# Six-axis collaborative robot arm with two-finger gripper

**Who needs it and why**
- Public technical colleges and training workshops, which buy under framework tenders.
- Students load machines and sort parts beside the arm, without a fence. The colleges' own technicians keep it running for years.
- Volume: 3,000 a year. Mid-priced: purchase price counts in the award, but so does repair.

**What it must do**
- Carry 5 kg, tool included, with its centre of mass up to 100 mm from the tool face.
- Reach 850 mm from the base axis.
- Return to a point within ±0.1 mm.
- Turn the base and the tool at least 300° either way. Each joint reaches 150°/s.
- Grip parts up to 90 mm wide and 1.5 kg, at a force that can be set.
- Weigh at most 24 kg with gripper and supply cable, so that two people can mount it.

**Safety**
- ISO 10218-1, for work close to people.
- Feel a 5 N contact at the tool, from any direction.
- If power fails at rest, the hand sinks no more than 30 mm, with full payload.
- The gripper comes off by hand, without tools, but one accidental touch must not release it.

**What it must fit**
- Bench: four M8 bolts on a 132 mm circle, with two 8 mm pins opposite each other on that circle, midway between bolts.
- Tool face: ISO 9409-1-50-4-M6.
- Existing control box: 48 V DC and 10 A to the arm; the box itself draws 570 W at most.
- Indoors, 0 to 50 °C. The arm is sealed to IP54.

**Service**
- A technician can exchange any joint on site with hand tools.

**Maker**
- A precision machine builder that assembles by hand at benches.
- New tooling has to pay for itself at this volume, so it should serve several places in the arm where it can.

**Design reasoning**

**What the payload asks of each joint**

I start with the arm stretched level, because that sizes everything. Two links of 425 and 392.2 mm put the first wrist joint 817 mm from the shoulder. With the load 100 mm beyond the tool face, its centre can lie another 223 mm out: √(99.7² + 199.6²). The payload then asks 5 × 9.81 × 1.04 = 51 N m of the shoulder. I estimate that the arm's own weight adds about 61 N m, so the shoulder must hold some 112 N m for as long as the program likes. The first wrist joint sees 5 × 9.81 × 0.223 = 11 N m, plus about 1 N m for the wrist itself.

Those two figures are a factor of nine apart, so I make two sizes of joint: three large ones, 116 mm across, for base, shoulder and elbow, and three of 75 mm for the wrist. One size throughout would save a set of tools. But a large joint weighs about 2.4 kg more than a small one, by my estimate, and three of them near 0.85 m would add 60 N m to the shoulder. It would then need a bigger joint still.

The gear has to be nearly free of backlash. One arcminute, good for a planetary gear, is 0.25 mm at 850 mm, and the brief allows 0.1 mm. I take hollow strain wave gears of 101:1. A large motor gives 1.8 N m; times 101, less a third for losses, that is 121 N m. I rate the joint at 120 N m, with 150 N m at peak. A wrist motor of 0.35 N m could give more than its size 14 gear should carry, so the gear sets 14 N m lasting and 28 N m at peak. At 180°/s the motors turn at 3,030 rpm, within their 3,100.

A crossed roller bearing carries each output. In a large joint, 150 N m across its 88 mm raceway is a couple of 1.7 kN. Each joint has an encoder on the motor and another on the output, so wind-up in the gear is measured too.

**Wires through joints that turn**

A loom outside the arm would need a loop at every joint for a turn either way, and loops catch on sleeves. I lead the wires down the middle. A thin tube is fixed to each output flange and runs up through the hollow motor shaft to the board under the lid. It shields the wires from the spinning shaft and also carries the output's angle to its encoder. Its bore is 13 mm in the large joints and 8 mm in the wrist.

The wires are loose, fine-stranded and gripped on both sides of the joint, so they take the turn as twist and no plug feels it. Supply wires are AWG16 as far as the elbow, then AWG22 and AWG24 behind a 3 A fuse. Each joint has its own drive board, so only 48 V and a bus pair pass along the arm. In a large joint an aluminium Z profile leads the transistors' heat to the housing.

**Holding without power**

A spring-set disc brake on the motor shaft would have to hold 112 / 101 = 1.1 N m. With a lining of 16 mm mean radius and friction of 0.15 on two faces, its spring needs about 230 N, and a magnet must pull that back. I use a six-armed star wheel and a pin instead. A spring of about 1 N lifts the pin between the arms, and a small solenoid on the board holds it down.

In a large joint the wheel is squeezed between two bronze plates with 340 N, so it slips at 2 × 0.15 × 340 × 0.0163 = 1.7 N m and spares the gear when the pin catches a moving shaft. The price is some sinking: up to a sixth of a motor turn, or 0.6° at the joint.

**Shells, tubes and seams**

The upper arm lies 137.8 mm beside the base axis and the forearm 6.6 mm, so the forearm can fold back beside the upper arm until the controller has to halt the wrist short of it, with roughly 25 mm between their widest bands. The upper tube is 86 mm across with a 4 mm wall. At 150 N m it sees less than 10 MPa, even at the necks behind its lips; the size is there for stiffness.

The large joints meet at seams that must open on site. A ring of axial screws would need access from inside or a wide flange outside. I put a V-grooved clamp in two halves round two lips, with two M5 screws. At 4 kN each they press the faces together with 2π × 4 / (2 tan 38.5°) = 16 kN, friction included. A bending moment of 150 N m needs about 7 kN. As much torque on the teeth's 30° flanks needs up to 150 / (0.042 × tan 30°) = 6 kN more, so the screws' real pull must be measured before release. Fifteen V teeth take the torque, and a sixteenth, wider one clocks the seam. A 2 mm pin keeps it from closing a tooth off. The wrist has no room for clamps and little torque, so there a spigot takes six radial M3 screws. The four countersunk ones sit without play and take the torque: 28 N m on a 33 mm radius is 212 N each.

Housings are die cast in A380: 9,000 large ones a year and 9,000 for the wrist should repay their dies. One wrist housing has a neck 27 mm longer than the other two. The elbow is a curved hollow shell that no steel core could leave, so it is gravity cast in A356 round a sand core. Tubes and foot are turned from 6061, clamp halves forged in 7075, lids moulded in PC-ABS. Motors, gears, bearings, lip seals, encoders and solenoids are bought.

Against dust and splashes, lip seals close the outputs, foam gaskets the lids, and stretched rubber bands the seams.

**The hand**

Behind the tool face I put a force sensor: a hub on three spokes, 10 mm wide and 6 mm deep, with silicon gauges. Reading motor currents alone would bury 5 N in gear friction.

The gripper hangs on a changer with two sprung latches 90° apart. Each slides on an axis that rises 10°, so it draws the gripper up tight and locks by friction. Either holds alone, and both buttons must be pushed together. A single lever would be simpler, but one knock could open it. An 8 mm pin on a 25 mm radius takes the wrist's torque, 28 / 0.025 = 1.1 kN.

Jaws on a common slide would need 45 mm of travel each, so the slide would stay more than 90 mm long even with the jaws shut. Parallelogram links fold instead, and the body is 65 mm wide. The pads open to 2 × (7.7 + 56.2 sin 80° − 11.5) = 103 mm. A 1.5 kg part at a friction of 0.5, with a factor of two for movement, needs 29 N. A gear motor and M6 screw push the nut with 600 N, which gives 600 × 7.9 / (2 × 56.1) = 42 N at each pad on the narrowest work, before friction in the pins.

**Building and repair**

Each joint is built and tested at a bench. The arm then grows from the foot upward: wires are threaded, each seam is closed and its band slid over. After the gripper has gone on, the wires are plugged in and tied, and the lids are screwed on last. For repair, a lid gives access to the board. A whole joint comes out after its plugs and those at the far end of its shaft's wires are pulled, the wire ties cut and the screws of its two seams removed. Besides hex keys that takes side cutters and, at the base joint, a tool to release the contacts from plugs that were fitted after threading.

**Against the brief**

- Payload: met at the wrist, with about 12 of 14 N m. Not shown at the shoulder: 112 of 120 N m leaves 7%, on my estimate of the arm's weight. Its moment must be worked out piece by piece; above 69 N m the motor must grow. Further out than 100 mm the wrist soon runs short, so a heavy part in a long tool must be derated.
- Reach: met, 927 mm against 850, to the tool's axis with the tool pointing down.
- Repeatability: to be tested.
- Turning: met, 360° either way against 300°. How many years the wires stand that twist, over 119 mm in the last joint, is to be tested. There are no hard stops; the controller limits the range. So far only the user's program keeps the wrist off the upper arm. That is too much to leave to a student's program, as the elbow could press a hand between them with 150 / 0.392 = some 380 N. From the output encoders the controller must work out the gap between everything from the wrist on, with the tool as entered, and the upper arm, the base joint and the foot. It must halt the joints before that gap falls below 120 mm. ISO 13854 asks that much for an arm, and 100 mm for a hand. No student's program may lift this limit. Gripper and forearm work closer together, so there the program must keep them apart and the force sensor must feel a hand. It feels nothing behind it, though, and the last joint's lid passes 126.7 − 58 − 37.5 = 31 mm from the forearm. Near the elbow no such gap can be kept: forearm and upper arm pass 25 to 50 mm apart there and could catch a hand. So the controller must also halt the elbow and the wrist joints when the wind-up in their gears shows more torque than the load explains. Whether that spares a hand isn't known yet. None of these stops is in the model yet; all are to be tested at full speed and load before the arm is released for use beside students.
- Speed: to be tested. The motors allow 180°/s, but at full stretch and full load 10 A is the limit, and joints can't all have full power at once. Lifting there at 150°/s takes 112 × 2.62 × 1.5 = 440 of 480 W before the motor's own losses, so the buyer must be asked whether that move may be slower.
- Gripping: met for width, 103 mm against 90, and for force, 42 against 29 N. The motor's current sets the force; how exactly has to be measured. Full stroke takes 12.3 mm of nut travel at 6 mm/s, about 2 s, which is slow. Wide open, the same nut force would give some 240 N at the pads. So the gripper's board still has to be made to follow the opening on the motor's encoder and lower the current limit as the jaws open, down to 600 × 42 / 242 = 104 N at the nut. That encoder only counts, so after each start the jaws must close with no more than 104 N at the nut until they have been fully open once.
- Mass: met, about 21.4 of 24 kg.
- ISO 10218-1 and 5 N sensing: to be tested.
- Sinking: to be tested. By geometry it is 0.0104 × (1.04 + 0.615 + 0.223) m = 20 mm, plus what the pins' delay adds. The motor must also take the weight off a pin before the solenoid can draw it, and a hot solenoid has little force in hand; if it sticks, it must grow.
- Hand release: met for one touch, as both buttons must go in together. How hard they push once loads have wedged the latches tight is to be tested.
- Bench and tool face: met in layout, on circles of 132 and 50 mm. Pin holes and centring rims still need fits on the drawings.
- 48 V supply: met, as the controller keeps the joints within 48 × 10 = 480 W.
- IP54 and 0 to 50 °C: to be tested. The gripper is open at its links and isn't sealed.
- Joint exchange: to be tested. Hand tools should do, but releasing plug contacts at the base joint is fiddly work on site.
- Cost: not costed. Quotes must still show that the tooling pays for itself.

design.py (build123d, millimetres) builds the pieces and their assembly, and ends with product, the parts list, where each made piece names the folder of its shop programs. Its other words: bodies: what moves as one, the first standing still; joins: how the copies of a body hold; joints: a tree, each at 0 in the pose drawn; stops: copies that meet at the end of a range; loops: pins that close a linkage; couples: gears, screws, belts and cables; springs: their two ends; order: each copy with the way it comes from, and how far; show: about six seconds of the product at work; stands: false if it is held, hung or bolted down; mounted: what a wall, door or bench holds; yearly: how many are made in a year; spec: the ratings, loads, sizes and flows of such a product; drives: what moves each axis; tools: tool points with their payload; harnesses: wires and cables with their ends, holds and runs, cut to length; tolerances: datums, sizes and fits that matter, by piece. Part 1 of 4:

FILE: design.py
"""Six-axis collaborative arm, 5 kg and 850 mm, with a two-finger gripper."""

import math
from functools import cache
from types import SimpleNamespace as Sizes

from build123d import *


def sin(angle):
    return math.sin(math.radians(angle))


def cos(angle):
    return math.cos(math.radians(angle))


def tan(angle):
    return math.tan(math.radians(angle))


def polar(radius, angle):
    return radius * cos(angle), radius * sin(angle)


def way(heading, rise=0.0):
    return Vector(*polar(cos(rise), heading), sin(rise))


def spaced(count, first=0.0):
    return [first + k * 360 / count for k in range(count)]


# ---------------------------------------------------------------- axes and pose
SHOULDER_HEIGHT, UPPER_ARM, FOREARM = 162.5, 425, 392.2
UPPER_ARM_SIDE, FOREARM_SIDE, WRIST_SIDE = 137.8, 6.6, 133.3  # beside the base axis
WRIST_AHEAD, TOOL_DROP = 99.7, 99.6
HEADING, UPPER_ARM_RISE, FOREARM_RISE, GRIPPER_TURN = -35, 105, 1, -3
TRAVEL, SPEED, RATIO, PAYLOAD = 360, 180, 101, 5

# ---------------------------------------------------------------- general sizes
LEAD_IN, DRAFT, MOULDED_PLAY = 0.5, 1.2, 0.4
PITCH = {2.5: 0.45, 3: 0.5, 4: 0.7, 5: 0.8, 6: 1.0, 8: 1.25}
CLEARANCE = {2.5: 2.9, 3: 3.4, 4: 4.5, 5: 5.5, 6: 6.6}
CAP_HEAD = {3: (5.5, 3, 2.5), 4: (7, 4, 3), 5: (8.5, 5, 4), 6: (10, 6, 5)}  # ISO 4762: across, high, key
BUTTON_HEAD = {2.5: (4.7, 1.4, 1.5), 3: (5.7, 1.65, 2), 5: (9.5, 2.75, 3), 8: (14, 4.4, 5)}  # ISO 7380
SHORT_BUTTON, SHORT_CAP = 6, 10  # lengths of the small M3 screws; those with like heads differ by 4 or more, so that none is taken for another
SUNK_HEAD, SUNK_HEIGHT, SUNK_SEAT, SUNK_BELOW = 5.5, 1.65, 6, 0.1  # ISO 14581, M3
SUNK_APEX = SUNK_BELOW + SUNK_HEIGHT + 1.5
FLAT_RING, WEAR_RING, WEAR_SPIGOT = 1.2, 0.9, 2
# Rubber is drawn into what it presses: a flat ring into its seat and both shoulders, a lip seal into its bore and shaft
FLAT_RING_GRIP, FLAT_RING_LIP, SEAL_GRIP, SEAL_LIP = 0.75, 0.1, 0.15, 0.3
PIN_GRIP, PIN_PLAY = 0.02, 0.05  # a pin's hole is reamed this much under size where it is pressed, and over size where it slides in
CAST_STOCK = 0.4  # on the faces of a die casting that are machined

# ---------------------------------------------------------------- clamped seams
FLANK, LIP_LAND, TOOTH_COUNT, TOOTH_HEIGHT, POCKET_DEPTH, SEAM_RELIEF = 30, 2.2, 16, 1.1, 1.3, 0.2
KEY_TOOTH, KEY_POCKET = 2, 3  # one tooth and its pocket are so much wider than the rest; its flanks stay 0.25 clear, so it clocks the seam and bears nothing
VEE_HALF = POCKET_DEPTH / tan(FLANK)
CLAMP_WIDTH, CLAMP_GAP, CLAMP_HEAD_SEAT, CLAMP_BORE, CLAMP_MOUTH, CLAMP_THREAD, CLAMP_SCREW = 10.6, 1, 8, 9, 5, 10, 16  # the M5 screws take 4 N m, about 4 kN
SEAM_PIN, SEAM_PIN_PROUD, SEAM_PIN_HOLE = 2, 3, (2.4, 3.3)  # a seam that is a tooth off stands on its pin and won't close


def seam_sizes(r, band):
    return Sizes(r=r, band=band, clamp=r - FLAT_RING, screw=r - 7.3, lip=r - 12.5, neck=r - 15.5, bore=r - 19)


LARGE_SEAM, FOREARM_SEAM = seam_sizes(58, 13), seam_sizes(48, 11)

# ---------------------------------------------------------------- screwed wrist seams
SPIGOT_R, SPIGOT_PLAY, SPIGOT_BORE_R, SPIGOT_DEPTH, SPIGOT_LEDGE, COLLAR, SEAM_LEVEL, SEAM_SCREW = 33, 0.04, 25.5, 8.5, 1.5, 6.5, 3.1, 8
SUNK_ANGLES, PLAIN_ANGLES, PLAIN_SEAT_R = (30, 150, 210, 330), (90, 270), 34.4

# ---------------------------------------------------------------- joint modules
# A module's z is its axis, with the lid up and the output down; x is the axis of its side port.
LARGE = Sizes(
    name="Large", r=58, end=64.5, band=LARGE_SEAM.band, wall=3, rim=32.6, slope=24, blend=18,
    lid_top=66.5, lid_tilt=11, lid_crown=3, lid_edge=6, lid_notch=9, lid_floor=5, lid_screw=12, posts=(45, 135, 225, 315), post_r=50,
    # gear, motor and brake
    top_posts=(45, 315), top_standoff=15, window=(12, 25), ribs=(67.5, 112.5, 157.5, 180, 202.5, 247.5, 292.5),
    gear_r=55, seat=-28.5, main_bore=32.5, race_r=44, main_width=16, spline_r=42.5, spline_width=12, pitch_r=31.75,
    gear_screw=(4, 25), gear_screws=spaced(8, 22.5), gear_circle=51, flange_screw=25, flange_screws=spaced(18, 10), flange_circle=36,
    web=6, pilot=6, land_r=45, seal_width=8, shaft_seal=(16, 21, 5), bearing=(12.5, 14.4, 18.5, 7), shaft_bore=9.5, cam_seat=14, rotor_seat=15,
    stator_r=38, rotor_r=22.5, stack=26, end_turns=4, deck=11.5, deck_wall=3.5, deck_thread=8, lead_angle=270, lead_slot=10,
    tube_bearing=(7.5, 8.4, 10.5, 4), tube_seal=(10.5, 3), bearing_spring=(0.8, 3, 160), track_r=17, reader_r=13.5, hub_screw=180, board_r=54, grommet=1.9,
    pin_d=6, pin_boss=9.6, pin_angle=90, pin_r=43.5, pin_spring=(7.5, 0.4), pin_coils=3, circlip=(11.95, 1.2), clutch_r=20, clutch=(0.8, 3.5, 340), clutch_flats=23,
    plugs=dict(port_power=(32, -8, 90), port_bus=(32, 8, 90), shaft_power=(-7, 30, 0), shaft_bus=(7, 30, 0), fused_power=(-17, 30, 0), motor=(0, -25.5, 180)),
    shaft_tails=(45, 50), port_tails=(33, 41), tie=28, tie_gap=2.1, motor_leads=47, rated=120, peak=150)
WRIST = Sizes(
    name="Wrist", r=37.5, end=46, band=7, wall=2.5, rim=23.2, slope=22, blend=12,
    lid_top=58, lid_tilt=0, lid_crown=2, lid_edge=5, lid_notch=5, lid_floor=2, lid_screw=SHORT_BUTTON, posts=(60, 180, 300), post_r=30,
    # gear, motor and brake
    top_posts=(60, 180, 300), top_standoff=10, window=(11, 18), ribs=(90, 150, 210, 270),
    gear_r=35, seat=-21.5, main_bore=18.5, race_r=26.5, main_width=12, spline_r=25, spline_width=7, pitch_r=17.8,
    gear_screw=(3, 20), gear_screws=spaced(6, 30), gear_circle=32, flange_screw=16, flange_screws=spaced(8, 22.5), flange_circle=22,
    web=4, pilot=4, land_r=29, seal_width=5, shaft_seal=(11, 14, 4), bearing=(8.5, 9.95, 13, 5), shaft_bore=6, cam_seat=9.5, rotor_seat=10,
    stator_r=25, rotor_r=14.7, stack=12, end_turns=3.5, deck=4.5, deck_wall=3, deck_thread=7, lead_angle=240, lead_slot=8,
    tube_bearing=(5, 5.7, 7.5, 4), tube_seal=(7, 3), bearing_spring=(0.5, 3, 60), track_r=14.5, reader_r=11.2, hub_screw=195, board_r=33.5, grommet=1.05,
    pin_d=4, pin_boss=6.8, pin_angle=120, pin_r=28.5, pin_spring=(5.4, 0.35), pin_coils=5, circlip=(8.1, 1.0), clutch_r=12, clutch=(0.6, 3.3, 100), clutch_flats=16,
    plugs=dict(port_power=(18.5, 7.5, 90), port_bus=(19, -5.8, 0), shaft_power=(-1, 20, 0), shaft_bus=(-17, 11.5, 60), motor=(-9.5, -16.5, 330)),
    shaft_tails=(31, 33), port_tails=(26, 28), tie=13.5, tie_gap=1.5, motor_leads=65, rated=14, peak=28)
WRIST_PANEL = (140, 167, 37)  # the upright panel on a wrist lid, on one side of the rib: between these angles, up to this height
WRIST_RIB = (2, 0.4)  # the fine rib down the back of a wrist lid: degrees wide, and how far it stands out
LID_WALL, LID_DRAFT, LID_BEAD, LID_BEAD_HEIGHT, LID_WELL, LID_NOTCH, LID_GAP = 2.2, 3, 2, 4, 7, 8, 0.4
GASKET, GASKET_SQUEEZE = 3, 1  # closed-cell foam
HAT_BRIM, SHIELD, SHIELD_PLAY, WAVE_SPRING, PRELOAD, BEARING_SHOULDER, TUBE_WALL, TUBE_FLAT, WIRE_MOUTH = 2, 1.5, 0.05, 1.5, 0.15, 2, 1, 0.3, 1
SHIELD_ROUND = 0.7  # half the grease shield's wall, on both sides of its seal's collar
KEY_WIDTH, KEY_LENGTH, KEY_DEPTH, KEYWAY = 3, 6, 1.8, 2.98  # DIN 6885, with a P9 keyway in the shaft
# Heights above the deck that closes the motor's room
PIN_GUIDE, PIN_BRIM, PIN_COLLAR, PIN_TOP, PIN_STROKE = 11, 2.5, 2.5, 16, 2.5
SPRING_FITTED, SPRING_FREE = 4, 8.5  # 0.5 N with the brake set, five times the weight of pin and plunger; 1.1 N released
STAR_LEVEL, STAR, STAR_ARMS, FRICTION_PLATE, STAR_SPRING, SCREEN, CLUTCH_PLAY = 7.2, 1.5, 6, 0.8, 1.5, 1, 0.1
# Each track runs 0.5 off its reader. The motor's is seated on a shim, picked by depth gauge from the standoffs' tops; the output's is set on a feeler gauge
READER_GAP, TRACK, TRACK_CAP, TRACK_SHIM, TRACK_HUB, HUB_SCREW = 1.4, 1, 4, 0.3, 6, 5
LOW_STANDOFF, STANDOFF_SEAT, BOARD, MID_STANDOFF, WIRE_PLATE, GROMMET_HOLE, TIE_HOLE = 20, 8, 1.6, 10, 1, 10, 2.6
GROMMET_BRIM, GROMMET_NECK_R, GROMMET_NECK, TIE_WIDTH, TIE_HEAD = 1.5, 3.3, 4, 2.5, 4  # a cable tie squeezes the neck onto the wires
# The coil gets the full 48 V for 50 ms, 19 W: about 1.3 N across the open gap, 0.8 N when hot. It then holds at 15% pulse width
SOLENOID, SOLENOID_OHMS, PLUNGER_D = (8, 11, 20), 120, 3
# A Z profile and a soft pad lead the heat of a large joint's transistors to two bosses of its housing
BRIDGE_SCREWS, BRIDGE_CIRCLE, BRIDGE_SEAT, BRIDGE_WALL, BRIDGE_LENGTH, BRIDGE_X = (170, 190), 48.5, 8, 3, 36, Sizes(toe=-51, web=-44.5, tip=-23.5)
THERMAL_PAD, THERMAL_PAD_SQUEEZE = (20, 35, 2), 0.5

for m in (LARGE, WRIST):
    m.port = (UPPER_ARM_SIDE if m is LARGE else WRIST_AHEAD) - m.end - m.band
    m.mouth = WEAR_RING - m.end  # where the housing ends; the wear ring makes up the barrel's length
    m.main_top = m.seat - HAT_BRIM
    m.main_foot = m.main_top - m.main_width
    m.face = m.main_foot - m.spline_width  # where the output flange bears on the circular spline
    m.nose = -m.end - (m.band / 2 + TOOTH_HEIGHT if m is LARGE else m.band + SPIGOT_DEPTH - COLLAR)
    m.stack_foot = m.seat + SHIELD + 0.5 + m.end_turns
    m.stack_top = m.stack_foot + m.stack
    m.shield_flat = m.stator_r + 1.3
    m.journal, m.inner_ring, m.bearing_r, m.bearing_width = m.bearing
    m.rear_foot = m.deck - m.deck_wall
    m.rear_top = m.rear_foot + m.bearing_width
    m.hub_top = m.rear_top + BEARING_SHOULDER
    m.star = m.deck + STAR_LEVEL
    m.screen = m.star + STAR + FRICTION_PLATE + STAR_SPRING
    m.circlips = (m.star - FRICTION_PLATE - m.circlip[1], m.screen + SCREEN)
    m.board = m.deck + LOW_STANDOFF
    m.plate = m.board + BOARD + MID_STANDOFF
    m.neck = m.plate + WIRE_PLATE + GROMMET_BRIM + GROMMET_NECK / 2 + 0.2  # where the tie grips the shaft's wires
    m.motor_track, m.output_track = m.board - READER_GAP, m.board + BOARD + READER_GAP
    m.shaft_foot, m.shaft_top = m.face - m.bearing_width, m.motor_track - TRACK - TRACK_SHIM
    m.tube_r, m.tube_foot, m.tube_top = m.tube_bearing[0], m.nose + 1.5, m.output_track + TRACK_HUB - 1.2
LONG_PORT = WRIST_SIDE - FOREARM_SIDE - WRIST.end - WRIST.band
SPIGOT_LEVEL = SEAM_LEVEL - WRIST.end - WRIST.band

# ---------------------------------------------------------------- foot, tubes and elbow
FOOT_R, FOOT_SKIRT, FOOT_BORE_R, FOOT_CIRCLE, FOOT_HOLE, FOOT_PIN, RECESS_R, RECESS_FLARE = 74.5, 24, 54, 66, 8.5, 8, 7.2, 58
FOOT_BOLT = 8  # drawn as far as the bench
FOOT_TOP = SHOULDER_HEIGHT - LARGE.end - LARGE.band
FOOT_PINS, INLET_ANGLE, INLET_HEIGHT, INLET_THREAD, INLET_SEAT_R, INLET_SEAT, GLAND_SEAT_R = (45, 225), 135, 13, 16, 73, 22, 53.1
UPPER_TUBE_R, UPPER_FLARE, FOREARM_R, FOREARM_FLARE, FLARE_RIM = 43, 14, 37.5, 9, 2.5
FOREARM_BORE_R, FOREARM_LAP = 34.5, 20
FOREARM_PIN, FOREARM_PIN_BACK, FOREARM_PIN_ANGLE = (4, 8), 9, 180  # a flush cross pin sets the wrist parallel to the elbow, and backs up the glue
UPPER_TUBE = UPPER_ARM - 2 * LARGE.port - LARGE.band
ELBOW_SIDE, ELBOW_AHEAD, ELBOW_WALL = UPPER_ARM_SIDE - FOREARM_SIDE - LARGE.end - LARGE.band, 62, 4
ELBOW_SHOULDER, ELBOW_FILLET, ELBOW_ROOT = 8, 3, 0.75  # the wall that carries each neck, its cast fillet to the shell, and the neck's turned roots
FOREARM_TUBE = FOREARM - ELBOW_AHEAD - FOREARM_SEAM.band / 2 - WRIST.port - WRIST.band

# ---------------------------------------------------------------- sensing tool flange: z = 0 is the tool face, x its pin hole
TOOL_R, TOOL_RECESS_R, TOOL_RECESS, TOOL_CIRCLE, TOOL_PIN, TOOL_PLATE, TOOL_STEP = 31.5, 15.75, 6.2, 25, 6, 9, 6  # ISO 9409-1-50-4-M6
TOOL_SCREWS = spaced(4, 45)
SENSOR_TOP = TOOL_DROP - WRIST.end - WRIST.band
SENSOR_R, SENSOR_RING_R, SENSOR_HUB_R, SENSOR_FOOT, LEDGE, LEDGE_TOP, SENSOR_CIRCLE = 32, 24, 16, 12, 18, 28, 28
SPOKES, SPOKE, SENSOR_SCREWS, TOOL_BOARD_R, GAUGE = spaced(3, 60), 10, spaced(6, 30), 31.5, (6, 4, 1.2)  # the spokes see about 75 MPa at 28 N m
SENSOR_SEAL_R, SENSOR_SEAL = 20, 4.5
TOOL_SOCKET_HEIGHT, TOOL_SOCKET_ANGLE, SOCKET_THREAD, SOCKET_SEAT = 23, 112.5, 8, 11
GAUGE_HOLE, GAUGE_PLUG = (20, 35), (21, -18)  # radius, and angle from the spoke
TOOL_PLUGS, TOOL_TIE, GAUGE_LEADS = dict(arm=(-8.5, -18, 335), socket=(7.5, 0, 270)), (-11, 0, 215), 50  # x, y and angle

# ---------------------------------------------------------------- changer and gripper: z = 0 is the tool face, the front is -y
CHANGER_R, CHANGER, CHANGER_BORE_R, CHANGER_FLOOR, CHANGER_SOCKET, CHANGER_SCALLOP = 35, 15, 18.5, 3.5, -6.5, (15, 2)
GUIDE_SCREWS, GUIDE_SCREW, GUIDE_LEVEL, BRACKET_TOP, SEAL_BORE_R = (225, 315), 16, -9.8, -4, 31.8  # the guide screws are set once, to take up the spigot's play
CHANGER_SCREWS, CHANGER_SCREW_SEAT, CHANGER_PILOT, BRACKET_BORE_R = [angle + TOOL_SOCKET_ANGLE for angle in TOOL_SCREWS], -4.5, 4, 12
TORQUE_PIN, TORQUE_PIN_HOLE, TORQUE_PIN_ANGLE = (8, 12), 8, 285  # it takes the wrist's torque: 1.1 kN at 28 N m, 28 MPa in the bracket
# Two latches at the back slide on axes that rise outward. Each spring pushes a flat-topped head under the roof of a T slot in the bracket's spigot,
# which draws the bracket up and locks itself; the spare travel takes up 0.26 mm. A tilting moment of 28 N m puts 660 N on a head's 14 mm2.
# Either latch holds the gripper alone, and lets go only when a fingertip has pushed its button 2 mm below the changer's rim
LATCH_ANGLES, LATCH_LEVEL, LATCH_RISE, LATCH_TRAVEL, LATCH_SPARE = (42, 132), -13, 10, 3.5, 1.5
LATCH_HEAD, LATCH_RIB, LATCH_STEM, LATCH_TIP, LATCH_BUTTON = 12, 6.2, 6, 4, 10
LATCH_Z = Sizes(back=10.7, edge=13.4, nose=14.8, pin=20.7, spring=23, button=31.5, top=36.5)  # along a latch, from the changer's axis
LATCH_PIN, LATCH_PIN_SIDE = (2.5, 10), 3.3  # it lies in a notch of the stem, keeps the head level, and stops the latch when the gripper is off
LATCH_SPRING, LATCH_SPRING_COILS, LATCH_SPRING_BORE = (7.7, 0.7, 11.5), 3, 8
SLOT_ROOF, SLOT_WIDTH, SLOT_HEIGHT, SLOT_NECK, LATCH_RAMP = -10, 13, 4.5, 6.6, 4.6
CONTACT_D, CONTACT_LEVEL, BRACKET_WEB, LEAD_WAY, LEAD_WAY_FLOOR, LEAD_WELL = 10, -11, -16, 5, -2.6, -23.5
BRACKET_R, BRACKET_BRIM, BRACKET_TIP_R, BRACKET_GAP, BRACKET_ARM, TILT_LEVEL, TILT_PAD, TILT_SEAT = 37.5, -28, 34.8, 60, 26, -56, 20, 33.3
TILT_PIN, TILT_PIN_LEVEL, TILT_PIN_PAD, TILT_PAD_FACE = 4, -43, 9, BRACKET_GAP / 2 - 0.05  # a dowel in each arm sets the gripper straight and takes its tilting moment
BODY_OUTLINE = [(27, -30, 9), (27, -110, 12), (32.5, -118, 14), (32.5, -149, 24)]  # the right half
BODY_THICK, BODY_WALL, BODY_SPLIT, BODY_EDGE, BODY_MOUTH = 36, 2.5, 12, 3, -120
BODY_SCREWS = [(-18.5, -43), (18.5, -43), (-9.3, -113), (9.3, -113), (0, -137)]
FACE_HOLES = [(-10, -136.5), (10, -136.5)]
OUTER_PIVOT, INNER_PIVOT, LINK, LINK_ANGLE, LINK_SHUT, LINK_OPEN = (17.2, -127), (7.7, -143.5), 56.2, 58, 4, 80
LINK_PLATE, LINK_INSIDE, FINGER_WIDTH, BASE_PIN, TIP_PIN = 2.5, 6.5, 9, 3, 4
PAD, PAD_TOP, PAD_FACE, BLADE = (11.5, 14, 30), -4.5, -11.5, (-8, -2.4, -32)  # from the inner link's tip
LEVER, LEVER_ANGLE = 10, -132  # the outer link's inner arm
MOTOR_R, MOTOR_TOP, MOTOR_FOOT, MOTOR_EAR, MOTOR_SCREWS, MOTOR_THREAD, SPINDLE_END = 11, -44, -108, 3, [(-15.5, -103), (15.5, -103)], 8, -133
MOTOR_LUG, LUG_DRAFT, MOTOR_SLOT = 7, 2, 14  # the width of a motor seat at its root, and of the board's slot for the motor
GRIPPER_BOARD_Y, GRIPPER_BOARD_SCREWS = 11, [(side * 18.5, z) for side in (-1, 1) for z in (-52, -93)]
GRIPPER_PLUGS, WIRE_HOLE, WIRE_HOLE_Y, WIRE_HOLE_WALL = dict(changer=(0, -39, 0), motor=(18, -62, 90)), 7, -5, 3
TOOL_CABLE = [(40, 48, 29), (62, 0, 29), (35, -38, 14), (-10, -45, 1)]


# ================================================================ features
def outline(points, plane=Plane.XZ):
    """A polygon. A third number at a corner rounds it, or chamfers it if negative."""
    with BuildSketch(plane) as sketch:
        flat = [p[:2] for p in points]
        area = sum(a[0] * b[1] - b[0] * a[1] for a, b in zip(flat, flat[1:] + flat[:1]))
        Polygon(*(flat if area > 0 else flat[::-1]), align=None)
        for x, y, size in (p for p in points if len(p) > 2):
            corner = sketch.vertices().sort_by_distance((x, y, 0))[0]
            if size > 0:
                fillet(corner, size)
            else:
                chamfer(corner, -size)
    return sketch.sketch


def turned(points, mode=Mode.ADD, on=Plane.XY):
    """Revolves (radius, height) points about the normal of a plane."""
    section = Plane(on.origin, x_dir=on.x_dir, z_dir=-on.y_dir)
    return revolve(outline(points, section), Axis(on.origin, on.z_dir), mode=mode)


def ring(inner, outer, foot, top, mode=Mode.ADD, on=Plane.XY):
    return turned([(inner, foot), (outer, foot), (outer, top), (inner, top)], mode, on)


def post(r, foot, top, mode=Mode.ADD, on=Plane.XY, draft=DRAFT):
    """A cast or moulded post, r at its top."""
    return turned([(0, foot), (r + abs(top - foot) * tan(draft), foot), (r, top), (0, top)], mode, on)


def drilled(mouths, d, depth):
    """Holes that run in from each plane, against its normal."""
    with Locations(*[mouth.location for mouth in mouths]):
        Cylinder(d / 2, depth, align=(Align.CENTER, Align.CENTER, Align.MAX), mode=Mode.SUBTRACT)


def tap_drill(d, depth):
    return d - PITCH[d], depth + 2 * PITCH[d]


def tapped(mouths, d, depth):
    drilled(mouths, d, depth)
    drilled(mouths, *tap_drill(d, depth))


def axial(radius, angles, z, way=1):
    return [Plane((*polar(radius, a), z), x_dir=(*polar(1, a), 0), z_dir=(0, 0, way)) for a in angles]


def radial(radius, angles, z, on=Plane.XY):
    return [Plane(on.location * Plane((*polar(radius, a), z), x_dir=(0, 0, 1), z_dir=(*polar(1, a), 0)).location) for a in angles]


def facing(points, y, way=-1):
    """Planes at (x, z) points of the gripper that look to its front or its back."""
    return [Plane((x, y, z), x_dir=(1, 0, 0), z_dir=(0, way, 0)) for x, z in points]


# ================================================================ seams
def lip(seam, face, way):
    """The outside of a clamped flange, from its face to the shoulder; way points into the piece."""
    root = LIP_LAND + (seam.lip - seam.neck) * tan(FLANK)
    return [(r, face + way * z) for r, z in ((seam.lip, 0), (seam.lip, LIP_LAND), (seam.neck, root), (seam.neck, seam.band / 2))]


def vee_spreads(wider):
    """Each vee's angle, and how far its flanks are moved out to either side."""
    return [(angle, 0 if angle else wider / 2) for angle in spaced(TOOTH_COUNT)]


def vees(seam, face, wider):
    """The V prisms of a seam, which point along the normal of the face; the one on x is wider and clocks the seam."""
    with BuildPart() as prisms:
        for angle, spread in vee_spreads(wider):
            half, tip = VEE_HALF + spread, [(POCKET_DEPTH, side) for side in sorted({-spread, spread})]
            extrude(outline([(0, -half), *tip, (0, half)], radial(seam.bore - 2, [angle], 0, face)[0]), seam.lip - seam.bore + 3)
    return prisms.part


def pockets(seam, face):
    """What a pocketed flange loses: the vees, and a skin off its face, so that only the flanks of the teeth bear."""
    with BuildPart() as cut:
        ring(seam.bore - 2, seam.lip + 0.5, 0, SEAM_RELIEF, on=face)
        add(vees(seam, face, KEY_POCKET))
    return cut.part


def teeth(seam, face):
    with BuildPart() as crown:
        ring(seam.bore, seam.lip, 0, TOOTH_HEIGHT, on=face)
        add(vees(seam, face, KEY_TOOTH), mode=Mode.INTERSECT)
    return crown.part


def seam_pin(seam, face, way=1):
    """Where the clocking pin leaves a toothed face; with way -1, where it enters the pocketed one."""
    return [Plane(face.location * mouth.location) for mouth in axial(seam.bore + 2.3, [180 / TOOTH_COUNT * 3], 0, way)]


def toothed(seam, face):
    add(teeth(seam, face))
    drilled(seam_pin(seam, face), SEAM_PIN, SEAM_PIN_PROUD)


def pocketed(seam, face):
    add(pockets(seam, face), mode=Mode.SUBTRACT)
    drilled(seam_pin(seam, face, -1), *SEAM_PIN_HOLE)


def clamp_section(seam):
    inner, floor = seam.neck + 0.5, seam.lip + 0.5
    mouth, root = (LIP_LAND + (seam.lip - r) * tan(FLANK) for r in (inner, floor))
    half = [(floor, root), (inner, mouth), (inner, CLAMP_WIDTH / 2), (seam.clamp, CLAMP_WIDTH / 2)]
    return half + [(r, -z) for r, z in reversed(half)]


def clamp_half(seam):
    with BuildPart() as clamp:
        turned(clamp_section(seam))
        split(bisect_by=Plane.ZX.offset(CLAMP_GAP / 2))
        drilled(facing([(seam.screw, 0)], 0), CLEARANCE[5], seam.r)
        with BuildSketch(facing([(seam.screw, 0)], CLAMP_HEAD_SEAT, 1)[0]):
            Circle(CLAMP_BORE / 2)
        extrude(amount=seam.r, mode=Mode.SUBTRACT)
        with BuildSketch(Plane.YZ.offset(seam.screw)):  # takes off the counterbore's feather edge
            SlotCenterPoint((seam.r / 2, 0), (CLAMP_HEAD_SEAT + CLAMP_MOUTH / 2 + 0.5, 0), CLAMP_MOUTH)
        extrude(amount=CLAMP_BORE, mode=Mode.SUBTRACT)
        tapped(facing([(-seam.screw, 0)], CLAMP_GAP / 2), 5, CLAMP_THREAD)
    return clamp.part


def collar_holes(shoulder):
    """Screw holes in the collar of a screwed seam, which stands on the shoulder plane."""
    outside = WRIST.r - FLAT_RING
    drilled(radial(outside, SUNK_ANGLES + PLAIN_ANGLES, SEAM_LEVEL, shoulder), CLEARANCE[3], 4)
    for mouth in radial(outside, SUNK_ANGLES, SEAM_LEVEL, shoulder):
        turned([(0, 0), (SUNK_SEAT / 2, 0), (SUNK_SEAT / 2, SUNK_SEAT / 2 - SUNK_APEX), (0, -SUNK_APEX)], Mode.SUBTRACT, mouth)
    with Locations(*[seat.location for seat in radial(PLAIN_SEAT_R, PLAIN_ANGLES, 0, shoulder)]):  # flats for the plain heads
        Box(COLLAR, WRIST.r, 4, align=(Align.MIN, Align.CENTER, Align.MIN), mode=Mode.SUBTRACT)


def flat_ring(r, band):
    with BuildPart() as band_ring:
        tip = band / 2 + FLAT_RING_LIP
        edge = [(r + 0.2, tip - 0.7, 0.5), (r - 0.4, tip), (r - 0.8, tip), (r - 0.9, tip - 0.9), (r - FLAT_RING - FLAT_RING_GRIP, tip - 1.6)]
        turned(edge + [(x, -z, *corner) for x, z, *corner in reversed(edge)])
    return band_ring.part


# ================================================================ housings and lids
def port_plane(x):
    return Plane((x, 0, 0), x_dir=(0, 0, 1), z_dir=(1, 0, 0))


def rim_plane(m, above=0.0):
    return Plane((0, 0, m.rim + above / cos(m.slope)), x_dir=(cos(m.slope), 0, sin(m.slope)), z_dir=(-sin(m.slope), 0, cos(m.slope)))


def neck(m, port):
    """The side port's skin: round at its mouth, it flares into the barrel, most widely on the flanks."""
    r, start, count = m.r - 0.3, m.port - 0.5, 48

    def section(sweep, x=None):
        points = []
        for angle in spaced(count, 270):
            y, z = polar(r, angle)
            barrel = math.sqrt((m.r - 0.15) ** 2 - y * y) - 0.3
            flare = sin(angle) * (3 + m.blend * cos(angle) ** 2)
            points.append((start + (barrel - start) * sin(sweep) / sin(75) if x is None else x, y, z + flare * (1 - cos(sweep))))
        return Wire(Edge.make_spline([Vector(p) for p in points], periodic=True, parameters=list(range(count + 1))))

    mouth, flare, root = section(0, port), [section(sweep) for sweep in range(0, 76, 15)], section(75, 0)
    skins = [Shell.make_loft([mouth, flare[0]], True), Shell.make_loft(flare), Shell.make_loft([flare[-1], root], True)]
    return Solid(Shell([Face(mouth), *(skin.face() for skin in skins), Face(root)])).fix()


def housing_skin(m, port):
    with BuildPart() as skin:
        ring(0, m.r, m.mouth, 2 * m.r, on=axial(0, [180], 0)[0])
        add(neck(m, port))
        split(bisect_by=rim_plane(m), keep=Keep.BOTTOM)
    return skin.part


def gear_thread(m):
    d, length = m.gear_screw
    return length - m.main_width - HAT_BRIM + 2 * PITCH[d]


def lid_side_room(m):
    """The room round the motor's sleeve and above its deck, between ribs, posts and bosses"""
    floor, top, sleeve, hub = m.seat + 4, 2 * m.r, m.stator_r + m.wall - 0.3, m.bearing_r + 2.5

    def wall(z):
        return m.r - m.wall + (z - m.rim) * tan(0.8)

    with BuildPart() as room:
        turned([(0, m.hub_top), (hub, m.hub_top), (hub + 0.3, m.deck, 1), (sleeve, m.deck), (sleeve + (m.deck - floor) * tan(0.8), floor, 1),
                (wall(floor), floor, 1), (wall(top), top), (0, top)])
        bosses = [(m.gear_screws, m.gear_screw[0] + 3.2, m.seat + gear_thread(m) + 4, (m.gear_circle if m is LARGE else sleeve - 1, m.r)),
                  (m.posts, 6.2, m.deck + CAST_STOCK, (m.post_r, m.r)), ([m.pin_angle], m.pin_boss, m.deck, (sleeve - 2, m.pin_r))]
        bosses += [(BRIDGE_SCREWS, 6.2, BRIDGE_SEAT, (BRIDGE_CIRCLE - 2, m.r)) if m is LARGE else (m.posts, 5.5, m.deck, (sleeve - 2, m.post_r))]
        for angles, width, height, (near, far) in bosses:
            with BuildSketch(*axial((near + far) / 2, angles, height)):
                SlotCenterToCenter(far - near, width)
            extrude(amount=floor - 1 - height, taper=-0.8, mode=Mode.SUBTRACT)
        crest = m.deck - 7
        root = 0.9 + (crest - floor) * tan(DRAFT)
        for start in radial(sleeve - 1, m.ribs + (m.posts if m is LARGE else ()), 0):
            extrude(outline([(floor - 1, -root), (crest, -0.9), (crest, 0.9), (floor - 1, root)], start), m.r - sleeve, mode=Mode.SUBTRACT)
    return room.part


def port_room(m, port):
    """The port's bore as cast, the wire window, and on large housings the pocket under the skin"""
    height, window = m.window
    bore, inner, far = LARGE_SEAM.bore + 0.3 if m is LARGE else SPIGOT_R - SPIGOT_LEDGE, 0.45 * m.r, port + 12
    shrink, grow = (port - inner) * tan(DRAFT), (far - port) * tan(DRAFT)
    with BuildPart() as room:
        turned([(0, inner), (bore - shrink, inner), (bore + grow, far), (0, far)], on=port_plane(0))
        if m is LARGE:
            low, high = LARGE_SEAM.lip + 0.7, m.r - m.wall
            turned([(low + shrink, inner), (high - shrink, inner), (high + grow, far), (low - grow, far)], on=port_plane(0))
        ring(0, m.r + 0.2, -2 * m.r, 2 * m.r, Mode.SUBTRACT, axial(0, [180], 0)[0])
        post(window, m.r + 2, m.stator_r + m.wall + 0.8, on=Plane((0, 0, height), x_dir=(0, 0, 1), z_dir=(1, 0, 0)), draft=3)
    return room.part


def boss_cores(m):
    """The large brake pin's boss is cored from the gear's seat"""
    return [Pos(*polar(m.pin_r + 0.5, m.pin_angle), m.seat) * revolved([(0, -1), (2.6, -1), (2.2, 12, 1), (0, 12)])] * (m is LARGE)


def gear_bore(m):
    """Seats for the gear, the grease shield, the stator and the rear bearing, from the output end inward"""
    return [(m.gear_r + LEAD_IN, m.mouth), (m.gear_r, m.mouth + LEAD_IN), (m.gear_r, m.seat), (m.stator_r + 2, m.seat), (m.stator_r + 2, m.seat + SHIELD),
            (m.stator_r, m.seat + SHIELD, -LEAD_IN), (m.stator_r, m.stack_top), (m.stator_r - 0.8, m.stack_top), (m.stator_r - 0.8, m.rear_foot),
            (m.bearing_r + 0.01, m.rear_foot, -0.3), (m.bearing_r + 0.01, m.rear_top), (m.bearing_r - 2, m.rear_top), (m.bearing_r - 2, m.hub_top)]


def deck_screws(m):
    """The seats of the board's standoffs, and of a large joint's heat bridge."""
    return axial(m.post_r, m.posts, m.deck) + axial(BRIDGE_CIRCLE, BRIDGE_SCREWS, BRIDGE_SEAT) * (m is LARGE)


def housing(m, port):
    with BuildPart() as casting:
        add(housing_skin(m, port))
        if m is LARGE:
            face = port + m.band / 2
            turned([(0, face), *lip(LARGE_SEAM, face, -1), (0, port)], on=port_plane(0))
            pocketed(LARGE_SEAM, -port_plane(face))
        else:
            ring(0, m.r - FLAT_RING, 0, COLLAR, on=port_plane(port))
            turned([(0, COLLAR), *collar_bore(0), (0, COLLAR - SPIGOT_DEPTH)], Mode.SUBTRACT, port_plane(port))
            collar_holes(port_plane(port))
        add([lid_side_room(m), port_room(m, port), *boss_cores(m)], mode=Mode.SUBTRACT)
        turned([(0, m.mouth), *gear_bore(m), (0, m.hub_top)], Mode.SUBTRACT)
        tapped(axial(m.gear_circle, m.gear_screws, m.seat, -1), m.gear_screw[0], gear_thread(m))
        drilled(axial(m.post_r, m.posts, m.deck + CAST_STOCK), STANDOFF_SEAT, CAST_STOCK)
        tapped(deck_screws(m), 3, m.deck_thread)
        drilled(axial(m.pin_r, [m.pin_angle], m.deck), m.pin_d, PIN_GUIDE)
        with BuildSketch(axial(m.stator_r + 0.5, [m.lead_angle], m.stack_top + 0.5)[0]):  # way out for the motor's leads
            SlotCenterToCenter(4, m.lead_slot)
        extrude(amount=m.deck - m.stack_top, mode=Mode.SUBTRACT)
    return casting.part


def collar_bore(shoulder):
    return [(SPIGOT_R + 0.3, shoulder + COLLAR), (SPIGOT_R, shoulder + COLLAR - 0.3), (SPIGOT_R, shoulder + COLLAR - SPIGOT_DEPTH)]


def lid_rest(m, angle):
    """The height at which the lid's boss bears, on a standoff or on the wire plate."""
    return m.plate + WIRE_PLATE + (m.top_standoff if angle in m.top_posts else 0)


def lid_dome(m, inset):
    low, high = m.rim - m.r * tan(m.slope) - 6, m.lid_top + 20
    r, wide = m.r + 0.9 - inset, 1.4 * m.r
    crown = Plane(Pos(0, 0, m.lid_top - inset) * Rot(0, -m.lid_tilt, 0))
    with BuildPart() as dome:
        with BuildSketch(Plane(crown.origin, x_dir=crown.x_dir, z_dir=(0, -1, 0))):
            with BuildLine():
                Bezier((0, 0), (wide / 2, 0), (wide, -2 * m.lid_crown))
                Polyline((wide, -2 * m.lid_crown), (wide, -2 * m.r), (0, -2 * m.r), (0, 0))
            make_face()
        revolve(axis=Axis(crown.origin, crown.z_dir))
        turned([(0, low), (r, low), (r - (high - low) * tan(LID_DRAFT), high), (0, high)], Mode.INTERSECT, axial(0, [20], 0)[0])
        top = dome.faces().sort_by(Axis.Z)[-1]
        fillet([edge for edge in top.edges() if math.hypot((edge @ 0.5).X, (edge @ 0.5).Y) > 0.8 * r], m.lid_edge - inset)
    return dome.part


def lid_notch(m, angle, wall=0.0):
    """The scallop that opens a screw's well to the lid's side."""
    floor = m.lid_top + m.post_r * cos(angle) * tan(m.lid_tilt) - m.lid_notch - wall
    with BuildPart() as notch:
        with BuildSketch(axial(m.post_r + LID_WELL, [angle], floor)[0]):
            SlotCenterToCenter(2 * LID_WELL, LID_NOTCH + 2 * wall)
        extrude(amount=2 * m.lid_notch, taper=-5)
    return notch.part


def lid_outside(m):
    low = m.rim - m.r * tan(m.slope) - 4
    with BuildPart() as bead:
        for above, r in ((LID_GAP, m.r + LID_BEAD), (LID_BEAD_HEIGHT - 1.2, m.r + LID_BEAD - 0.2), (LID_BEAD_HEIGHT - 0.3, m.r + 1.1), (LID_BEAD_HEIGHT + 0.8, m.r - 3)):
            with BuildSketch(rim_plane(m, above)):
                Ellipse(r / cos(m.slope), r)
        loft(ruled=True)
    with BuildPart() as outside:
        add(lid_dome(m, 0))
        if m is WRIST:
            start, end, top = WRIST_PANEL
            panel = outline([(m.r - 5, low), (m.r + 0.95, low), (m.r + 0.2, top), (m.r - 5, top + 1.5)], Plane.XZ.rotated((0, 0, start)))
            revolve(panel, Axis.Z, end - start)
            (wide, proud), crest = WRIST_RIB, m.lid_top - m.lid_notch - 1.5
            rib = [(m.r - 4, low), (m.r + 0.9 + proud, low), (m.r + 0.2 + proud, top), (m.r - 1.7 + proud, crest), (m.r - 4, crest)]
            revolve(outline(rib, Plane.XZ.rotated((0, 0, 180 - wide / 2))), Axis.Z, wide)
        split(bisect_by=rim_plane(m, LID_GAP + 1))
        add(bead.part)
        for angle, mouth in zip(m.posts, axial(m.post_r, m.posts, 0)):
            post(LID_WELL / 2, m.lid_top + 15, lid_rest(m, angle) + m.lid_floor, Mode.SUBTRACT, mouth, 1)
            add(lid_notch(m, angle), mode=Mode.SUBTRACT)
    return outside.part


def lid_room(m):
    with BuildPart() as room:
        add(lid_dome(m, LID_WALL))
        for angle, mouth in zip(m.posts, axial(m.post_r, m.posts, 0)):
            post(LID_WELL / 2 + 1.4, m.lid_top + 15, lid_rest(m, angle), Mode.SUBTRACT, mouth, 1)
            add(lid_notch(m, angle, 1.5), mode=Mode.SUBTRACT)
            post(CLEARANCE[3] / 2, lid_rest(m, angle) - 1, lid_rest(m, angle) + m.lid_floor, on=mouth)
        with BuildSketch(rim_plane(m)):  # the gasket's rebate
            Ellipse((m.r + 0.3) / cos(m.slope), m.r + 0.3)
        extrude(amount=(GASKET - GASKET_SQUEEZE) / cos(m.slope), dir=(0, 0, 1))
    return room.part


def lid(m):
    with BuildPart() as moulding:
        add(lid_outside(m))
        add(lid_room(m), mode=Mode.SUBTRACT)
    return moulding.part


def lid_gasket(m):
    with BuildPart() as gasket:
        with BuildSketch():
            Ellipse((m.r - 0.2) / cos(m.slope), m.r - 0.2)
            Ellipse((m.r - 2.7) / cos(m.slope), m.r - 2.7, mode=Mode.SUBTRACT)
        extrude(amount=GASKET)
    return gasket.part


# ================================================================ what a module hides
FLANGE_FACE = axial(0, [0], LARGE.nose + TOOTH_HEIGHT, -1)[0]


def flange_outside(m):
    if m is WRIST:
        start = [(SPIGOT_R - SPIGOT_PLAY - LEAD_IN, m.nose), (SPIGOT_R - SPIGOT_PLAY, m.nose + LEAD_IN), (SPIGOT_R - SPIGOT_PLAY, -m.end), (m.land_r, -m.end)]
    else:
        start = [(LARGE_SEAM.lip, m.nose), *lip(LARGE_SEAM, m.nose + TOOTH_HEIGHT, 1)[1:], (m.land_r, -m.end)]
    return start + [(m.land_r, m.face + m.pilot - 1), (m.land_r - LEAD_IN, m.face + m.pilot)]


def flange_inside(m):
    """From the gear's side: the pilot round the circular spline, the sliding seat of the front bearing and its spring, and the wire tube's seat."""
    floor, pilot, seat, tube = m.shaft_foot - WAVE_SPRING, m.spline_r + 0.02, m.bearing_r + 0.005, m.tube_r + 0.015
    return [(pilot + LEAD_IN, m.face + m.pilot), (pilot, m.face + m.pilot - LEAD_IN), (pilot, m.face), (seat, m.face, -0.3), (seat, floor),
            (tube, floor, -0.3), (tube, m.tube_foot), (m.tube_r - TUBE_WALL, m.tube_foot), (m.tube_r - TUBE_WALL, m.nose, WIRE_MOUTH)]


def flange_recess(m):
    return m.bearing_r + 4, LARGE_SEAM.bore + 0.3 if m is LARGE else SPIGOT_BORE_R, m.face - m.web


def output_flange(m):
    hub, rim, floor = flange_recess(m)
    with BuildPart() as flange:
        turned(flange_outside(m) + flange_inside(m))
        if m is LARGE:
            ring(hub + 1, m.r, m.nose, m.nose + TOOTH_HEIGHT, Mode.SUBTRACT)
            toothed(LARGE_SEAM, FLANGE_FACE)
        else:
            drilled(radial(SPIGOT_R, SUNK_ANGLES + PLAIN_ANGLES, SPIGOT_LEVEL), 3, SPIGOT_R - rim + 1)
        ring(hub, rim, m.nose, floor, Mode.SUBTRACT)
        drilled(axial(m.flange_circle, m.flange_screws, m.face), CLEARANCE[3], m.web)
    return flange.part


def shaft_outside(m):
    """Front journal, cam seat, seal land, rotor seat, rear journal, seat of brake and encoder."""
    foot, top, land, brake = m.shaft_foot, m.shaft_top, m.shaft_seal[0], m.journal - 0.05
    journal, cam = m.journal + 0.004, m.cam_seat + 0.008
    return [(journal - LEAD_IN, foot), (journal, foot + LEAD_IN), (journal, m.face), (cam, m.face, -0.3), (cam, m.main_foot + 2), (land, m.main_foot + 2, -0.6),
            (land, m.stack_foot), (m.rotor_seat - 0.03, m.stack_foot), (m.rotor_seat - 0.03, m.rear_foot, -0.7), (journal, m.rear_foot), (journal, m.rear_top + 1),
            (brake, m.rear_top + 1.5), (brake, top - 0.3), (brake - 0.3, top)]


def shaft_seats(m):
    """From each end inward: the seats of the wire tube's seal and of its bearing."""
    ends = ((m.shaft_foot, 1, *m.tube_seal), (m.shaft_top, -1, *m.tube_bearing[2:]))
    return [[(r + 0.3, z), (r, z + way * 0.3), (r, z + way * depth), (m.shaft_bore, z + way * depth)] for z, way, r, depth in ends]


def key_level(m):
    return (m.face + m.main_foot + 2) / 2


def circlip_grooves(m):
    low, high = m.circlips
    return [(low, low + m.circlip[1] + 0.1), (high - 0.1, high + m.circlip[1])]  # DIN 471


def flats_foot(m):
    """The two flats that drive the friction plates run from the lower circlip's groove to the shaft's end."""
    return m.circlips[0] + m.circlip[1] / 2


def motor_shaft(m):
    front, rear = shaft_seats(m)
    with BuildPart() as shaft:
        turned(front[::-1] + shaft_outside(m) + rear)
        for foot, top in circlip_grooves(m):
            ring(m.circlip[0], m.journal + 1, foot, top, Mode.SUBTRACT)
        with BuildSketch(radial(m.cam_seat - KEY_DEPTH, [0], key_level(m))[0]):
            SlotOverall(KEY_LENGTH, KEYWAY)
        extrude(amount=KEY_WIDTH, mode=Mode.SUBTRACT)
        with Locations(*[flat.location for flat in radial(m.clutch_flats / 2, (0, 180), flats_foot(m))]):
            Box(m.shaft_top - flats_foot(m), m.clutch_flats, 2, align=(Align.MIN, Align.CENTER, Align.MIN), mode=Mode.SUBTRACT)
    return shaft.part


def friction_plate(m):
    """One lies on each side of the star wheel, and turns with the shaft's flats."""
    with BuildPart() as plate:
        with BuildSketch():
            Circle(m.clutch_r)
        extrude(amount=FRICTION_PLATE)
        with BuildSketch():
            Circle(m.journal + CLUTCH_PLAY / 2)
            Rectangle(m.clutch_flats + CLUTCH_PLAY, 2 * m.clutch_r, mode=Mode.INTERSECT)
        extrude(amount=FRICTION_PLATE, mode=Mode.SUBTRACT)
    return plate.part


BRIDGE_TOP = LARGE.board - THERMAL_PAD[2] + THERMAL_PAD_SQUEEZE


def bridge_section():
    x, foot, top, wall = BRIDGE_X, BRIDGE_SEAT, BRIDGE_TOP, BRIDGE_WALL
    corners = [(x.toe, foot), (x.web + wall, foot), (x.web + wall, top - wall), (x.tip, top - wall), (x.tip, top), (x.web, top), (x.web, foot + wall), (x.toe, foot + wall)]
    return [(*corner, 0.4) for corner in corners]


def make_heat_bridge():
    with BuildPart() as bridge:
        extrude(outline(bridge_section()), BRIDGE_LENGTH / 2, both=True)
        drilled(axial(BRIDGE_CIRCLE, BRIDGE_SCREWS, BRIDGE_SEAT + BRIDGE_WALL), CLEARANCE[3], BRIDGE_WALL)
    return bridge.part


def shield_section(m):
    land, seal, width = m.shaft_seal
    foot, under, top, rim = m.seat - width, m.seat + 0.2, m.seat + SHIELD, m.stator_r + 2 - SHIELD_PLAY
    return [(land + 0.8, m.seat), (seal, m.seat, SHIELD_ROUND), (seal, foot, -0.4), (seal + 1.5, foot), (seal + 1.7, under, SHIELD_ROUND), (rim - 0.03, under), (rim, top), (land + 0.85, top)]


def grease_shield(m):
    with BuildPart() as shield:
        turned(shield_section(m), on=axial(0, [180], 0)[0])
        split(bisect_by=Plane.YZ.offset(m.shield_flat), keep=Keep.BOTTOM)  # keeps the gate's stub off the seat
    return shield.part


def wear_section(m):
    """Its brim covers the housing's end, so that the flat ring's lip slides on plastic."""
    foot, top, spigot, rim = -m.end, WEAR_SPIGOT - m.end, m.gear_r - MOULDED_PLAY, m.r
    return [(spigot - 1.35, foot), (rim, foot), (rim - 0.02, m.mouth), (spigot, m.mouth, 0.3), (spigot - 0.03, top, -0.3), (spigot - 1.3, top)]


def revolved(section):
    with BuildPart() as piece:
        turned(section)
    return piece.part


def washer(inner, outer, thickness, foot=0.0):
    with BuildPart() as piece:
        ring(inner, outer, foot, foot + thickness)
    return piece.part


def wire_tube_outside(m):
    return [(m.tube_r - 0.3, m.tube_foot), (m.tube_r, m.tube_foot + 0.3), (m.tube_r, m.tube_top - 0.8), (m.tube_r - 0.25, m.tube_top)]


def wire_tube(m):
    """It carries the output's angle to the board, and runs in a bearing at that end."""
    with BuildPart() as tube:
        turned([(m.tube_r - TUBE_WALL, m.tube_foot), *wire_tube_outside(m), (m.tube_r - TUBE_WALL, m.tube_top)])
        with Locations((m.tube_r - TUBE_FLAT, 0, m.output_track + TRACK)):  # flat for the encoder's set screw
            Box(TUBE_WALL, 2 * m.tube_r, TRACK_HUB, align=(Align.MIN, Align.CENTER, Align.MIN), mode=Mode.SUBTRACT)
    return tube.part


def blank(points, holes, thickness):
    """A flat piece of sheet with holes (x, y, d)."""
    with BuildPart() as sheet:
        extrude(outline(points, Plane.XY), thickness)
        for x, y, d in holes:
            drilled([Plane((x, y, thickness))], d, thickness)
    return sheet.part


def arms(angles, half):
    """An outline of like arms; half is one side of the arm on x, from its root to its tip."""
    arm = [(x, -y, r) for x, y, r in half] + half[::-1]
    return [(x * cos(a) - y * sin(a), x * sin(a) + y * cos(a), r) for a in angles for x, y, r in arm]


def star_blank(m):
    tip = m.pin_r - m.pin_d / 2 - 0.6
    return arms(spaced(STAR_ARMS), [(0.55 * tip, 0.16 * tip, 3), (tip, 2.5, 1)]), [(0, 0, 2 * m.journal + CLUTCH_PLAY)], STAR


def plate_blank(m):
    """A tongue reaches toward the port. The port's wires are tied along it, and its head keeps the tie on."""
    holes = [(0, 0, GROMMET_HOLE), *((*polar(m.post_r, a), CLEARANCE[3]) for a in m.posts)]
    tongue = [(m.tie + 4.5, 3, 0.8), (m.tie + 2.8, 3, 0.8), (m.tie + 1.8, 2, 0.8)]
    if m is WRIST:
        return arms(m.posts, [(7, 7.5, 1.5), (m.post_r + 3.7, 3.4, 3.6)]) + [(x, -y, r) for x, y, r in reversed(tongue)] + tongue, holes, WIRE_PLATE
    edge = m.post_r * cos(45) + 3.6
    half = [*tongue, (23, 2, 2), (23, 19, 4), (edge, 30, 2), (edge, edge, 3.6), (30, edge, 2), (19, 22, 4), (-19, 22, 4), (-30, edge, 2), (-edge, edge, 3.6)]
    return half + [(x, -y, r) for x, y, r in reversed(half)], holes, WIRE_PLATE


def board_notches(m):
    """Notches (x, y, d) in the board's edge, for the port's wires and the motor's leads."""
    return [(m.board_r + 3, 0, 24), (*polar(m.board_r - 2, m.lead_angle), 1.6 * m.lead_slot)]

def board_holes(m):
    return [(0, 0, 2 * m.tube_r + 2), (*polar(m.pin_r, m.pin_angle), PLUNGER_D + 1), *((*polar(m.post_r, a), 3.2) for a in m.posts)]


def round_board(r, holes):
    with BuildPart() as board:
        ring(0, r, 0, BOARD)
        for x, y, d in holes:
            drilled([Plane((x, y, BOARD))], d, BOARD)
    return board.part


def brake_pin_outside(m):
    r, collar, foot = m.pin_d / 2 - 0.025, m.pin_d / 2 + PIN_BRIM, 1 - PIN_GUIDE
    return [(r - 0.4, foot), (r, foot + 0.4), (r, SPRING_FITTED), (collar, SPRING_FITTED), (collar, SPRING_FITTED + PIN_COLLAR), (r, SPRING_FITTED + PIN_COLLAR), (r, PIN_TOP - 0.4), (r - 0.4, PIN_TOP)]


def brake_pin(m):
    outside = brake_pin_outside(m)
    return revolved([(0, outside[0][1]), *outside, (0, PIN_TOP)])


def coil(d, wire, length):
    return washer(d / 2 - wire, d / 2, length)  # a spring, drawn as the tube that it fills


# ================================================================ bought parts of a module
# Gear teeth, balls, rollers, magnets and windings are drawn as plain rings
def stator(m):
    bore, coil = m.rotor_r + 0.4, m.stator_r - 2
    return revolved([(bore, m.stack_foot), (bore + 1, m.stack_foot), (bore + 1, m.stack_foot - m.end_turns, 1.5), (coil, m.stack_foot - m.end_turns, 1.5), (coil, m.stack_foot),
                     (m.stator_r - 0.03, m.stack_foot), (m.stator_r - 0.03, m.stack_top), (coil, m.stack_top), (coil, m.stack_top + m.end_turns, 0.5),
                     (bore + 1, m.stack_top + m.end_turns, 1.5), (bore + 1, m.stack_top), (bore, m.stack_top)])


def flexspline(m):
    """The hat: its toothed end lies in the circular spline, its brim is screwed to the housing."""
    foot, inside, brim = m.face + 0.5, m.pitch_r - 0.8, m.stator_r + 0.5
    with BuildPart() as hat:
        turned([(inside, foot), (m.pitch_r, foot), (m.pitch_r, m.main_foot), (inside + 0.5, m.main_foot + 1), (inside + 0.5, m.seat - 1, 0.5), (m.race_r + 0.5, m.seat - 1),
                (m.race_r + 0.5, m.main_top), (m.gear_r - 0.02, m.main_top), (m.gear_r - 0.02, m.seat, -LEAD_IN), (brim, m.seat), (brim, m.seat - 0.5), (inside, m.seat - 0.5, 1)])
        drilled(axial(m.gear_circle, m.gear_screws, m.seat), CLEARANCE[m.gear_screw[0]], HAT_BRIM)
    return hat.part


def wave_generator(m):
    """The cam in its thin ball bearing."""
    race, top = m.pitch_r - 0.9, m.main_foot - 1
    with BuildPart() as cam:
        turned([(m.cam_seat, m.face + 0.5), (race, m.face + 0.5, 0.5), (race, top, 0.5), (0.8 * race, top), (0.8 * race, top - 1), (m.cam_seat + 3, top - 1),
                (m.cam_seat + 3, m.main_foot + 2), (m.cam_seat, m.main_foot + 2, -LEAD_IN)])
        Box(m.cam_seat + KEY_WIDTH - KEY_DEPTH + 0.2, KEY_WIDTH + 0.02, 4 * m.end, align=(Align.MIN, Align.CENTER, Align.CENTER), mode=Mode.SUBTRACT)
    return cam.part


def circular_spline(m):
    with BuildPart() as spline:
        turned([(m.pitch_r + 0.1, m.face), (m.spline_r, m.face, -LEAD_IN), (m.spline_r, m.main_foot), (m.pitch_r + 0.1, m.main_foot)])
        drilled(axial(m.flange_circle, m.flange_screws, m.main_foot), CLEARANCE[3], m.spline_width)
    return spline.part


def raceway(m, gap):
    """The line between the main bearing's rings, with the crossed rollers as a ridge on the inner one."""
    middle, roller, r = m.main_foot + m.main_width / 2, m.main_width / 5, m.race_r + gap
    return [(r, m.main_foot), (r, middle - roller), (r + roller, middle), (r, middle + roller), (r, m.main_top)]


def main_inner_ring(m):
    with BuildPart() as inner:
        turned([(m.main_bore, m.main_foot), *raceway(m, 0), (m.main_bore, m.main_top)])
        ring(m.spline_r + 0.01, m.race_r, m.main_foot - 1.5, m.main_foot)  # pilot for the circular spline
        drilled(axial(m.flange_circle, m.flange_screws, m.main_foot, -1), 3, 9)
    return inner.part


def main_outer_ring(m):
    with BuildPart() as outer:
        turned([(m.gear_r - 0.01, m.main_foot), *raceway(m, 0.04), (m.gear_r - 0.01, m.main_top, -LEAD_IN)])
        drilled(axial(m.gear_circle, m.gear_screws, m.main_top), CLEARANCE[m.gear_screw[0]], m.main_width)
    return outer.part


def ball_track(bearing, gap):
    """The line between a ball bearing's rings, with the balls as a ridge on the inner one."""
    _, race, _, width = bearing
    r = race + gap
    return [(r, 0), (r, width / 4), (r + width / 4, width / 2), (r, 3 * width / 4), (r, width)]


def bearing_inner_ring(bearing):
    bore, _, _, width = bearing
    return revolved([(bore, 0), *ball_track(bearing, 0), (bore, width)])


def bearing_outer_ring(bearing):
    _, _, r, width = bearing
    return revolved([(r, 0, -0.3), *ball_track(bearing, 0.03), (r, width, -0.3)])


def lip_seal(shaft, outer, foot, width, lead_in=0.3):
    top, middle, wall = foot + width, foot + width / 2, min(1, (outer - shaft) / 3)
    return revolved([(shaft + 0.6, foot), (outer + SEAL_GRIP, foot), (outer + SEAL_GRIP, top, -lead_in), (outer - wall, top), (outer - wall, foot + 1.2), (shaft + 1.4 * wall, foot + 1.2),
                     (shaft + 1.4 * wall, middle + 0.5), (shaft - SEAL_LIP * wall, middle + 0.5), (shaft - SEAL_LIP * wall, middle - 0.5)])


def circlip(m):
    groove, thickness = m.circlip
    with BuildPart() as clip:
        ring(groove, m.journal + 2.2, 0, thickness)
        Box(m.r, 2, 4 * thickness, align=(Align.MIN, Align.CENTER, Align.CENTER), mode=Mode.SUBTRACT)
    return clip.part


def wave_washer(inner, outer, gap, strip):
    """Three waves, drawn a little higher than the gap that squeezes them; the nested turns are one strip"""
    height = gap + 2 * PRELOAD - strip
    rims = [Edge.make_spline([Vector(*polar(r, a), height * (1 + cos(3 * a)) / 2 - PRELOAD) for a in spaced(24)], periodic=True) for r in (inner, outer)]
    with BuildPart() as spring:
        add(Solid.extrude(Face.make_surface_from_curves(*rims), (0, 0, strip)))
    return spring.part


def hub_screw_plane(m, radius):
    return radial(radius, [m.hub_screw], m.output_track + TRACK_HUB / 2)


def motor_track(m):
    """A magnet track on a cap, which is pushed home on its shim and bonded over the shaft's end."""
    bore, foot, under = m.journal - 0.03, m.motor_track - TRACK_CAP, m.motor_track - TRACK
    return revolved([(bore, foot), (bore + 1.5, foot), (bore + 1.5, under), (m.track_r, under), (m.track_r, m.motor_track), (m.tube_r + 1.5, m.motor_track), (m.tube_r + 1.5, under), (bore, under)])


def output_track(m):
    """A magnet track under a hub, which comes off the wire tube when the board is changed."""
    foot, top, bore, mouth, r = m.output_track, m.output_track + TRACK_HUB, m.tube_r + 0.005, m.tube_r - TUBE_WALL, m.tube_r + HUB_SCREW
    with BuildPart() as hub:
        turned([(bore, foot, -0.3), (m.track_r, foot), (m.track_r, foot + TRACK), (r, foot + TRACK), (r, top), (mouth, top, 0.8), (mouth, top - 1), (bore, top - 1)])
        drilled(hub_screw_plane(m, r), 3, HUB_SCREW + 0.5)
    return hub.part


def grommet(bore_r, hole=GROMMET_HOLE, wall=WIRE_PLATE, necked=True):
    waist, brim, top = hole / 2 + SEAL_GRIP * necked, hole / 2 + 1.2, wall + GROMMET_BRIM
    mouth = [(GROMMET_NECK_R, top), (GROMMET_NECK_R, top + GROMMET_NECK), (bore_r, top + GROMMET_NECK, 0.5)] if necked else [(bore_r, top, 1)]
    return revolved([(bore_r, -GROMMET_BRIM, 1), (brim, -GROMMET_BRIM, 1), (brim, 0), (waist, 0), (waist, wall), (brim, wall), (brim, top, 1), *mouth])


def make_cable_tie():
    inner = GROMMET_NECK_R - SEAL_GRIP
    with BuildPart() as tie:
        ring(inner, inner + 1, -TIE_WIDTH / 2, TIE_WIDTH / 2)
        with Locations((0, -inner - 0.3)):
            Box(TIE_HEAD, TIE_HEAD, TIE_HEAD, align=(Align.CENTER, Align.MAX, Align.CENTER))
    return tie.part


def make_thermal_pad():
    with BuildPart() as pad:
        Box(*THERMAL_PAD, align=(Align.CENTER, Align.CENTER, Align.MIN))
    return pad.part


def track_shim(m):
    """Inner and outer radius of the shim under the motor's encoder ring."""
    return m.tube_bearing[2] - 1, m.journal - 0.25


def make_solenoid():
    with BuildPart() as solenoid:
        Box(*SOLENOID, align=(Align.CENTER, Align.CENTER, Align.MIN))
        fillet(solenoid.edges().filter_by(Axis.Z), 1)
        ring(0, PLUNGER_D / 2 + 0.04, 0, SOLENOID[2], Mode.SUBTRACT)
        ring(0, 2.54, 4, 10 + PIN_STROKE, Mode.SUBTRACT)
    return solenoid.part
